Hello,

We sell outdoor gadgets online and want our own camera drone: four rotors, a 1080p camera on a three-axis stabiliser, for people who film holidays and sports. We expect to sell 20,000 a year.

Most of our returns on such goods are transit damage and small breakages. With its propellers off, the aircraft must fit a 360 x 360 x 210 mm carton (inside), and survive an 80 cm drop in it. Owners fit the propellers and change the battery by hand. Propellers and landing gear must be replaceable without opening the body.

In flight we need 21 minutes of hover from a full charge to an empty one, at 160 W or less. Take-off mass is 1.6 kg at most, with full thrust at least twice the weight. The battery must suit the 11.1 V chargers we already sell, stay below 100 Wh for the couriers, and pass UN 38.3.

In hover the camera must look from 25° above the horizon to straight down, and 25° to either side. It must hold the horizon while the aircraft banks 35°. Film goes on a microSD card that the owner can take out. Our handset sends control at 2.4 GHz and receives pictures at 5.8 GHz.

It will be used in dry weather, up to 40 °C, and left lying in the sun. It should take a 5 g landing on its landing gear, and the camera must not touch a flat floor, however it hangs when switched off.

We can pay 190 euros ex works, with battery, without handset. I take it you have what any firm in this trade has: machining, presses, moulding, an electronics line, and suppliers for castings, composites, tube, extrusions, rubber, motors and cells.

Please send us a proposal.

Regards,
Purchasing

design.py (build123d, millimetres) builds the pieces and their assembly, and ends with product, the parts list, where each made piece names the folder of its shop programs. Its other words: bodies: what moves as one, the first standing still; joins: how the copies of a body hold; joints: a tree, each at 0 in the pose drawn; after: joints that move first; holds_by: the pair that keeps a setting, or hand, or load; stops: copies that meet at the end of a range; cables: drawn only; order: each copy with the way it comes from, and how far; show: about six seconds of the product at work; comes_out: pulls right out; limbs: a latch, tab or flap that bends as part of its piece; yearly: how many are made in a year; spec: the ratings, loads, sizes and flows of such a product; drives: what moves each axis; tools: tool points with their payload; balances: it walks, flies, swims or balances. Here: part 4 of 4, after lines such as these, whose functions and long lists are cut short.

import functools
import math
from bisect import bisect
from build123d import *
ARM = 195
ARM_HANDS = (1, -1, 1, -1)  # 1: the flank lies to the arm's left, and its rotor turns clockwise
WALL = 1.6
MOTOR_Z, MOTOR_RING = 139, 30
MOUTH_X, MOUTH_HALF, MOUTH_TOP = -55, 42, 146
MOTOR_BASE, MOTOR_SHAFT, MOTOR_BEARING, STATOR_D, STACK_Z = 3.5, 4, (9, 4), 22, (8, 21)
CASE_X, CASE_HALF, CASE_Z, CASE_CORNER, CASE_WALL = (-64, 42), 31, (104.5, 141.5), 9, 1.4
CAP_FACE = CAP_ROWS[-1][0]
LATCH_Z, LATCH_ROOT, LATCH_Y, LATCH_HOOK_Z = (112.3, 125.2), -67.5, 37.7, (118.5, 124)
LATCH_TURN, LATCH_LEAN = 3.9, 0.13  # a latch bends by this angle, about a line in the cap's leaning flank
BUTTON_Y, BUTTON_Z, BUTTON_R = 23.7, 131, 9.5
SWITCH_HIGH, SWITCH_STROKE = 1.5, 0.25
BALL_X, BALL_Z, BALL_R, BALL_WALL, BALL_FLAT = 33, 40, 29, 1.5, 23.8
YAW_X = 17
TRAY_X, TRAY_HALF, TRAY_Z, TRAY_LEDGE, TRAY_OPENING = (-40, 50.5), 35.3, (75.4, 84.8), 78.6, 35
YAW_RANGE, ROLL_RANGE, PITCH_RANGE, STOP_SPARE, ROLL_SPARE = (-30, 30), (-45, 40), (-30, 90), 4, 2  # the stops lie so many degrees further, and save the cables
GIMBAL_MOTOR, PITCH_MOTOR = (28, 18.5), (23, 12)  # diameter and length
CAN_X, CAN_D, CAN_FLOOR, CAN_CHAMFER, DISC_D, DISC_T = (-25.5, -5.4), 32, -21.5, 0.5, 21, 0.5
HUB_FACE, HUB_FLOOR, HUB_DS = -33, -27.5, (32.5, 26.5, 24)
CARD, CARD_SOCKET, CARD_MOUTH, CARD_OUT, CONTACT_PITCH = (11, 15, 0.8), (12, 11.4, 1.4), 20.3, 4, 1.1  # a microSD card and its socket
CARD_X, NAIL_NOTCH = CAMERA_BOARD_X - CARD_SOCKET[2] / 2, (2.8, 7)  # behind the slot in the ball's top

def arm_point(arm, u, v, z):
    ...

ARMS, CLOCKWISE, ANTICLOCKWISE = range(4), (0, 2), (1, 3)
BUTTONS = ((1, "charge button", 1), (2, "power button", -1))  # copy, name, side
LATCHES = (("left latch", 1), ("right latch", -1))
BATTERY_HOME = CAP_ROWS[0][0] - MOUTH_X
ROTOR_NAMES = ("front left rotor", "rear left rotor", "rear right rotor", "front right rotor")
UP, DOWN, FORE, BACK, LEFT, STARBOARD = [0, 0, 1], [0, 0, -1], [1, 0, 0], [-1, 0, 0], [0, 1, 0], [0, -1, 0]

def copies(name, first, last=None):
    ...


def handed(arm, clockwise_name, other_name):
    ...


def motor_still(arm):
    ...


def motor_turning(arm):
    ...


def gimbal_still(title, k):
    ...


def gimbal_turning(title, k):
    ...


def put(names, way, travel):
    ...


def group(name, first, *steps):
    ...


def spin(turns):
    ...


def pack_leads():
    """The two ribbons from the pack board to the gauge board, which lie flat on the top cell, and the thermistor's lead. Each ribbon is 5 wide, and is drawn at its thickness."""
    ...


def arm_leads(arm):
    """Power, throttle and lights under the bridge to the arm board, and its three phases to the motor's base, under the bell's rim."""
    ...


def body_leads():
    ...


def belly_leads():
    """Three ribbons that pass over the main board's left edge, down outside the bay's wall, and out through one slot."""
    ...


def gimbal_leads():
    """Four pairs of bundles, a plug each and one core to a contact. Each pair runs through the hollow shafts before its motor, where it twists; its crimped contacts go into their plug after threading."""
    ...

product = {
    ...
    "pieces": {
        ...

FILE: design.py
        **{f"{name} screw": {"bought": "TAPPING 2x5"} for name in ("Roof board", "Gauge")},
        **{f"{name} screw": {"bought": "TAPPING 2x6"} for name in ("Belly", "Ball", "Camera", "Frame")},
        **{f"{name} screw": {"bought": "ISO7045 M2x4"} for name in ("Housing", "Stator", "Rotor")},
        **{f"{name} screw": {"bought": "ISO7045 M2x5"} for name in ("Lid", "Roll arm")},
        "Neck screw": {"bought": "ISO4762 M2x6"},
    },
    "bodies": {
        "airframe": ["Lower shell-1"],  # with the gimbal's tray, which floats a little on its rubber dampers
        **{ROTOR_NAMES[arm]: motor_turning(arm) + [handed(arm, "Clockwise propeller", "Anticlockwise propeller"), handed(arm, "Left-hand cap nut", "Right-hand cap nut")] for arm in ARMS},
        "yaw link": ["Yaw arm-1", "Yaw cover-1", "Roll can-1", "Cable sleeve-1", "End disc-1", *gimbal_turning("Gimbal motor", 1), *gimbal_still("Gimbal motor", 2), *copies("Neck screw", 1, 2), *copies("Rotor screw", 1, 4), *copies("Stator screw", 5, 8)],
        "roll link": ["Roll arm-1", "End disc-2", *gimbal_turning("Gimbal motor", 2), *gimbal_still("Pitch motor", 1), *copies("Roll arm screw", 1, 4), *copies("Stator screw", 9, 12)],
        "camera": ["Right ball half-1", "Left ball half-1", "Bezel-1", *(f"Camera {part}-1" for part in ("frame", "board", "module", "lens")), "Card socket-1", "Card contacts-1", *gimbal_turning("Pitch motor", 1),
                   *copies("Rotor screw", 5, 8), *copies("Camera screw", 1, 8), *copies("Frame screw", 1, 2), *copies("Ball screw", 1, 2)],
        "card": ["Memory card-1"],
        "battery": [*(f"Battery {part}-1" for part in ("case", "lid", "cap", "socket")), *copies("Cell", 1, 3), "Cell pad-1", "Tab pad-1", "Pack board-1", "Fuse-1", "Light pipe-1", "Gauge board-1",
                    *copies("Gauge screw", 1, 2), *copies("Cap screw", 1, 2), *copies("Tact switch", 1, 2)],
        # A button goes about 0.5 further than its plunger, as its pad gives
        **{name: [f"Battery button-{k}", f"Button pad-{k}", f"Switch plunger-{k}"] for k, name, _ in BUTTONS},
    },
    "joins": [
        ["Top cover-1", "Upper shell-1", "snap"],  # it holds some 30 N, and is prised off at the nose
        *[[handed(arm, "Lens", "Mirrored lens"), "Lower shell-1", "glue"] for arm in ARMS],
        *[[f"Foot-{k + 1}", f"Skid-{k // 2 + 1}", "glue"] for k in range(4)],
        ["Battery plug-1", "Main board-1", "solder"],
        *[[f"Bay strip-{k}", "Main board-1", "glue"] for k in (1, 2)],
        *[[f"Controller damper-{k}", other, "snap"] for k in range(1, 5) for other in ("Main board-1", "Flight controller-1")],
        ["Barometer foam-1", "Flight controller-1", "glue"],
        ["Radio receiver-1", "Main board-1", "solder"],
        ["Shielding sheet-1", "Upper shell-1", "glue"],
        ["GPS receiver-1", "Upper shell-1", "glue"],
        ["Battery lid-1", "Battery case-1", "weld"],
        *[[name, "Pack board-1", "solder"] for name in ("Battery socket-1", "Fuse-1", *copies("Cell", 1, 3))],
        ["Tab pad-1", "Pack board-1", "glue"],
        *[[f"Button pad-{k}", f"Battery button-{k}", "glue"] for k in (1, 2)],
        *[[name, "Gimbal tray-1", "press"] for name in copies("Insert", 1, 7)],  # knurled, and pressed in hot
        *[[f"Tact switch-{k}", "Gauge board-1", "solder"] for k in (1, 2)],
        *[[f"Pin lock-{k}", f"Safety pin-{k}", "snap"] for k in (1, 2)],
        ["Light pipe-1", "Battery cap-1", "glue"],
        ["Cell-1", "Battery case-1", "glue"], ["Cell-2", "Cell-1", "glue"], ["Cell-3", "Cell-2", "glue"], ["Cell pad-1", "Cell-3", "glue"],
        *[[f"Damper-{k}", other, "snap"] for k in range(1, 5) for other in ("Damper plate-1", "Gimbal tray-1")],  # their rubber heads are buttoned through the holes
        ["Yaw cover-1", "Yaw arm-1", "glue"],
        ["End disc-1", "Roll can-1", "glue"],
        ["End disc-2", "Roll arm-1", "glue"],
        ["Bezel-1", "Right ball half-1", "glue"],
        ["Camera lens-1", "Camera module-1", "glue"],
        ["Card socket-1", "Camera board-1", "solder"],
        *[[f"Antenna-{k}", f"Skid-{k}", "glue"] for k in (1, 2)],
        ["Cable bush-1", "Yaw housing-1", "glue"],
        ["Cable sleeve-1", "Roll can-1", "glue"],
    ],
    "joints": [
        *[{"name": ROTOR_NAMES[arm], "type": "hinge", "on": "airframe", "moves": ROTOR_NAMES[arm], "at": arm_point(arm, ARM, 0, MOTOR_Z + STACK_Z[0]), "axis": [0, 0, -ARM_HANDS[arm]]} for arm in ARMS],
        {"name": "yaw", "type": "hinge", "on": "airframe", "moves": "yaw link", "at": [YAW_X, 0, TRAY_Z[1]], "axis": UP, "range": list(YAW_RANGE)},
        {"name": "roll", "type": "hinge", "on": "yaw link", "moves": "roll link", "at": [CAN_FLOOR + GIMBAL_MOTOR[1] / 2, 0, BALL_Z], "axis": BACK, "range": list(ROLL_RANGE)},
        {"name": "pitch", "type": "hinge", "on": "roll link", "moves": "camera", "at": [BALL_X, HUB_FLOOR + PITCH_MOTOR[1] / 2, BALL_Z], "axis": LEFT, "range": list(PITCH_RANGE)},
        {"name": "card", "type": "slide", "on": "camera", "moves": "card", "at": [BALL_X + CARD_X, 0, BALL_Z + CARD_MOUTH], "axis": UP, "range": [0, CARD[1]], "comes_out": True,
         "after": {"pitch": PITCH_RANGE[1]}, "holds_by": ["Card contacts-1", "Memory card-1"]},
        {"name": "battery", "type": "slide", "on": "airframe", "moves": "battery", "at": [0, 0, sum(CASE_Z) / 2], "axis": BACK, "range": [BATTERY_HOME, CASE_X[1] - MOUTH_X], "comes_out": True,
         "after": {name: LATCH_TURN for name, _ in LATCHES}, "holds_by": ["Battery cap-1", "Lower shell-1"]},
        *[{"name": name, "type": "slide", "on": "battery", "moves": name, "at": [CAP_FACE + WALL / 2, side * BUTTON_Y, BUTTON_Z], "axis": FORE, "range": [0, SWITCH_STROKE]} for _, name, side in BUTTONS],
    ],
    "limbs": [{"name": name, "of": "Battery cap-1", "box": [[LATCH_ROOT, side * 38 - 6, LATCH_Z[0]], [MOUTH_X + 7, side * 38 + 6, LATCH_Z[1]]], "at": [LATCH_ROOT, side * (LATCH_Y - 2.1), sum(LATCH_Z) / 2], "axis": [0, -LATCH_LEAN, -side], "range": [0, LATCH_TURN]}
              for name, side in LATCHES],
    "stops": [
        {"joint": "card", "at": 0, "between": ["Memory card-1", "Card socket-1"]},
        {"joint": "battery", "at": BATTERY_HOME, "between": ["Battery cap-1", "Lower shell-1"]},
        *[{"joint": name, "at": LATCH_TURN, "between": [name, "Battery case-1"]} for name, _ in LATCHES],
        *[{"joint": name, "at": 0, "between": [f"Battery button-{k}", "Battery cap-1"]} for k, name, _ in BUTTONS],
        *[{"joint": name, "at": SWITCH_STROKE, "between": [f"Switch plunger-{k}", f"Tact switch-{k}"]} for k, name, _ in BUTTONS],
    ],
    "drives": [
        *[{"joint": ROTOR_NAMES[arm], "by": [f"Motor stator-{arm + 1}", f"Motor magnets-{arm + 1}"], "rated": 0.08, "peak": 0.12, "speed": 8750 * 6} for arm in ARMS],
        {"joint": "yaw", "by": ["Gimbal motor stator-1", "Gimbal motor rotor-1"], "rated": 0.03, "peak": 0.05, "speed": 120},
        {"joint": "roll", "by": ["Gimbal motor stator-2", "Gimbal motor rotor-2"], "rated": 0.03, "peak": 0.05, "speed": 120},
        {"joint": "pitch", "by": ["Pitch motor stator-1", "Pitch motor rotor-1"], "rated": 0.015, "peak": 0.025, "speed": 90},
    ],
    "tools": [{"on": "Camera module-1", "at": [BALL_X + BALL_R - 3, 0, BALL_Z], "payload_kg": 0}],  # the camera is the only load
    # Rails
    #   VBAT 11.1 V, 48 A peak: three cells whose tabs are soldered into the pack board, its 60 A fuse, the blade connector, the main board's planes. The return runs through the pack board's
    #     charge and discharge FETs and its 0.5 milliohm shunt, so the socket is dead until the power button is pressed; that button stops all drives.
    #     The thin leads have fuses of their own: gimbal 3 A and video transmitter 0.5 A on the main board, the cell taps 0.25 A on the pack board.
    #   +5V 1.5 A: step-down converter on the main board, for flight controller, receiver, GPS, roof lamps and buzzer.
    #   +3V3 0.3 A: a regulator each on main board, flight controller, gauge board and gimbal board. Each arm board makes its own +5V, 50 mA.
    #   Camera +5V 0.5 A: step-down converter on the gimbal board, or its USB socket; the camera board makes +3V3, +1V8 and +1V2 from it.
    # Drives and sensors; there are no brakes or fans
    #   Rotor motors, 12 A peak, sensorless: the arm board's three half bridges, red, black and yellow phase wires; 16 AWG pair, throttle and light leads from the main board.
    #   Yaw, roll and pitch motor, 1 A peak, with their potentiometers: a DRV8313 and an analogue input each on the gimbal board, three black pairs of three-core bundles, a plug each.
    #   Image sensor: flex to the camera board, which carries the gimbal's inertial sensor and the memory card; grey pair to the gimbal board, whose USB socket also reads the card.
    #   Gyroscope, accelerometer and barometer: on the flight controller; yellow and green harness to the main board, orange ribbon to the gimbal board.
    #   GPS and compass: the flight controller's serial and I2C ports, black and white twisted lead. Roof lamps: the main board's controller, blue harness.
    #   Control receiver: soldered on the main board, grey antennas in the front legs. Video transmitter: VBAT and video from the main board, orange ribbon.
    #   Cell voltages, current and thermistor: the gauge board's protection chip, which its controller wakes; white and yellow ribbon to the pack board. The controller sends all of them to the
    #     aircraft through the middle blade, so that the flight controller holds the current to 48 A and lands on a hot pack or a weak cell; it switches the pack off for these only at rest.
    #     The chip latches the FETs, so a reset of the controller leaves them on. By itself it opens the discharge FETs at 56 A after 1.3 s, at a short circuit of 134 A and at 2 V a cell,
    #     and the charge FETs at 4.25 V a cell; a flat pack takes its charge through the discharge FETs' diodes.
    "cables": [*pack_leads(), *[cable for arm in ARMS for cable in arm_leads(arm)], *body_leads(), *belly_leads(), *gimbal_leads()],
    "order": [
        {"put": ["Lower shell-1"]},
        put([handed(arm, "Lens", "Mirrored lens") for arm in ARMS], UP, 30),
        *[put([f"Arm board-{arm + 1}", *motor_still(arm), *motor_turning(arm)], UP, 30) for arm in ARMS],  # each motor and all its board's leads are soldered on before, on the bench
        put(copies("Arm board screw", 1, 8), UP, 30),
        put(copies("Motor screw", 1, 16), DOWN, 30),
        group("main board", "Main board-1",
              put("Battery plug-1", DOWN, 20), put("Radio receiver-1", UP, 20), put(copies("Bay strip", 1, 2), DOWN, 20), put(copies("Controller damper", 1, 4), UP, 20),
              put("Flight controller-1", UP, 20), put("Barometer foam-1", UP, 20)),
        put("@main board", UP, 50),
        put(copies("Main board screw", 1, 4), UP, 30),
        put("Front panel-1", UP, 70),
        put(copies("Panel screw", 1, 2), UP, 30),
        group("roof", "Upper shell-1",
              put(copies("Arm bridge", 1, 4), DOWN, 20), put(copies("Bridge screw", 1, 8), DOWN, 20), put("Shielding sheet-1", DOWN, 30),
              put("Roof board-1", DOWN, 30), put(copies("Roof board screw", 1, 4), DOWN, 30), put("GPS receiver-1", UP, 30), put("Top cover-1", UP, 40)),
        put("@roof", UP, 60),
        put(copies("Shell screw", 1, 16), DOWN, 40),
        put(copies("Skid", 1, 2), DOWN, 40),
        put(copies("Skid screw", 1, 8), DOWN, 30),
        put(copies("Foot", 1, 4), DOWN, 10),
        put("Antenna-1", STARBOARD, 13), put("Antenna-2", LEFT, 13),  # they hang on their leads, threaded through shell and skid before
        put("Video transmitter-1", DOWN, 20),
        group("hanger", "Damper plate-1", put(copies("Damper", 1, 4), DOWN, 15)),
        put("@hanger", DOWN, 30),
        put(copies("Belly screw", 1, 5), DOWN, 30),
        # The gimbal grows from the camera outward, and the leads that are there are threaded through each hollow shaft before it is shut in
        group("camera", "Camera frame-1",
              put(["Camera module-1", "Camera lens-1"], FORE, 15), put(copies("Camera screw", 1, 4), FORE, 30),
              put("Camera board-1", BACK, 15), put(["Card socket-1", "Card contacts-1"], BACK, 10), put(copies("Camera screw", 5, 8), BACK, 15)),
        group("ball", "Right ball half-1",
              put(gimbal_still("Pitch motor", 1) + gimbal_turning("Pitch motor", 1), STARBOARD, 20), put(copies("Rotor screw", 5, 8), LEFT, 30), put("@camera", LEFT, 30), put(copies("Frame screw", 1, 2), LEFT, 35),
              put("Left ball half-1", LEFT, 30), put("Ball screw-1", STARBOARD, 35), put("Ball screw-2", LEFT, 35), put("Bezel-1", FORE, 15), put("Memory card-1", UP, 20)),
        group("roll link", "Roll arm-1",
              put(gimbal_still("Gimbal motor", 2) + gimbal_turning("Gimbal motor", 2), BACK, 20), put(copies("Roll arm screw", 1, 4), FORE, 70),
              put("@ball", LEFT, 70), put(copies("Stator screw", 9, 12), STARBOARD, 20), put("End disc-2", STARBOARD, 20)),
        group("yaw drive", "Yaw arm-1", put(gimbal_still("Gimbal motor", 1) + gimbal_turning("Gimbal motor", 1), UP, 20), put(copies("Rotor screw", 1, 4), DOWN, 20)),
        group("head", "Roll can-1",
              put("Cable sleeve-1", UP, 10), put("@roll link", FORE, 30), put(copies("Stator screw", 5, 8), BACK, 30), put("End disc-1", BACK, 20),
              put("@yaw drive", UP, 20), put(copies("Neck screw", 1, 2), UP, 20), put("Yaw cover-1", LEFT, 50)),
        group("gimbal", "Gimbal tray-1",
              put(copies("Insert", 1, 7), UP, 15), put("Yaw housing-1", UP, 25), put(copies("Housing screw", 1, 4), UP, 25), put("Cable bush-1", UP, 10), put("Gimbal board-1", UP, 25),
              put(copies("Safety pin", 1, 2), DOWN, 22), put("@head", DOWN, 30), put(copies("Stator screw", 1, 4), UP, 15), put("Tray lid-1", UP, 25), put(copies("Lid screw", 1, 3), UP, 25)),
        put("@gimbal", DOWN, 110),
        *[{"put": [f"Pin lock-{k}"], "path": [[0, 0, 3], [0, side * 14, 0]]} for k, side in ((1, -1), (2, 1))],
        group("gauge", "Gauge board-1", *[put([f"Tact switch-{k}", f"Switch plunger-{k}"], BACK, 10) for k in (1, 2)]),
        group("battery cap", "Battery cap-1", put(copies("Battery button", 1, 2), FORE, 30), put(copies("Button pad", 1, 2), FORE, 30), put("Light pipe-1", FORE, 30), put("@gauge", FORE, 30), put(copies("Gauge screw", 1, 2), FORE, 30)),
        group("pack board", "Pack board-1", put("Battery socket-1", FORE, 10), put("Fuse-1", FORE, 10), put("Tab pad-1", BACK, 10)),
        group("cells", "Cell-1", put("Cell-2", UP, 15), put("Cell-3", UP, 15), put("@pack board", FORE, 15), put("Cell pad-1", UP, 15)),  # the tabs are soldered from the front, outside the case
        group("battery", "Battery case-1", put("@cells", UP, 40), put("Battery lid-1", UP, 20), put("@battery cap", BACK, 30), put(copies("Cap screw", 1, 2), FORE, 20)),
        put("@battery", BACK, 125),  # its latches give on their ramps
        put([handed(arm, "Clockwise propeller", "Anticlockwise propeller") for arm in ARMS], UP, 25),
        put([handed(arm, "Left-hand cap nut", "Right-hand cap nut") for arm in ARMS], UP, 20),
    ],
    "show": [
        {"move": {"power button": SWITCH_STROKE}, "seconds": 0.2},
        {"light": True, "move": {**spin(1), "pitch": -25, "power button": 0}, "seconds": 0.9},
        {"move": {**spin(5), "pitch": 90}, "seconds": 1.5, "steady": True},
        {"move": {**spin(9), "yaw": 30, "roll": 35, "pitch": 20}, "seconds": 1.3, "steady": True},
        {"move": {**spin(13), "yaw": -30, "roll": -35, "pitch": 40}, "seconds": 1.4, "steady": True},
        {"move": {**spin(16), "yaw": 0, "roll": 0, "pitch": 0}, "seconds": 1, "steady": True},
    ],
    "spec": {
        "grams": 1420,
        "volts": 11.1, "watts": 160, "run_hours": 0.35,
        "loads": [
            *[{"on": f"Motor base-{arm + 1}", "newtons": 8.6, "way": UP} for arm in ARMS],  # full thrust
            {"on": "Lower shell-1", "newtons": 65, "way": DOWN, "at": [0, 0, CASE_Z[0]]},  # a landing at 5 g, which lasts a moment
        ],
    },
}
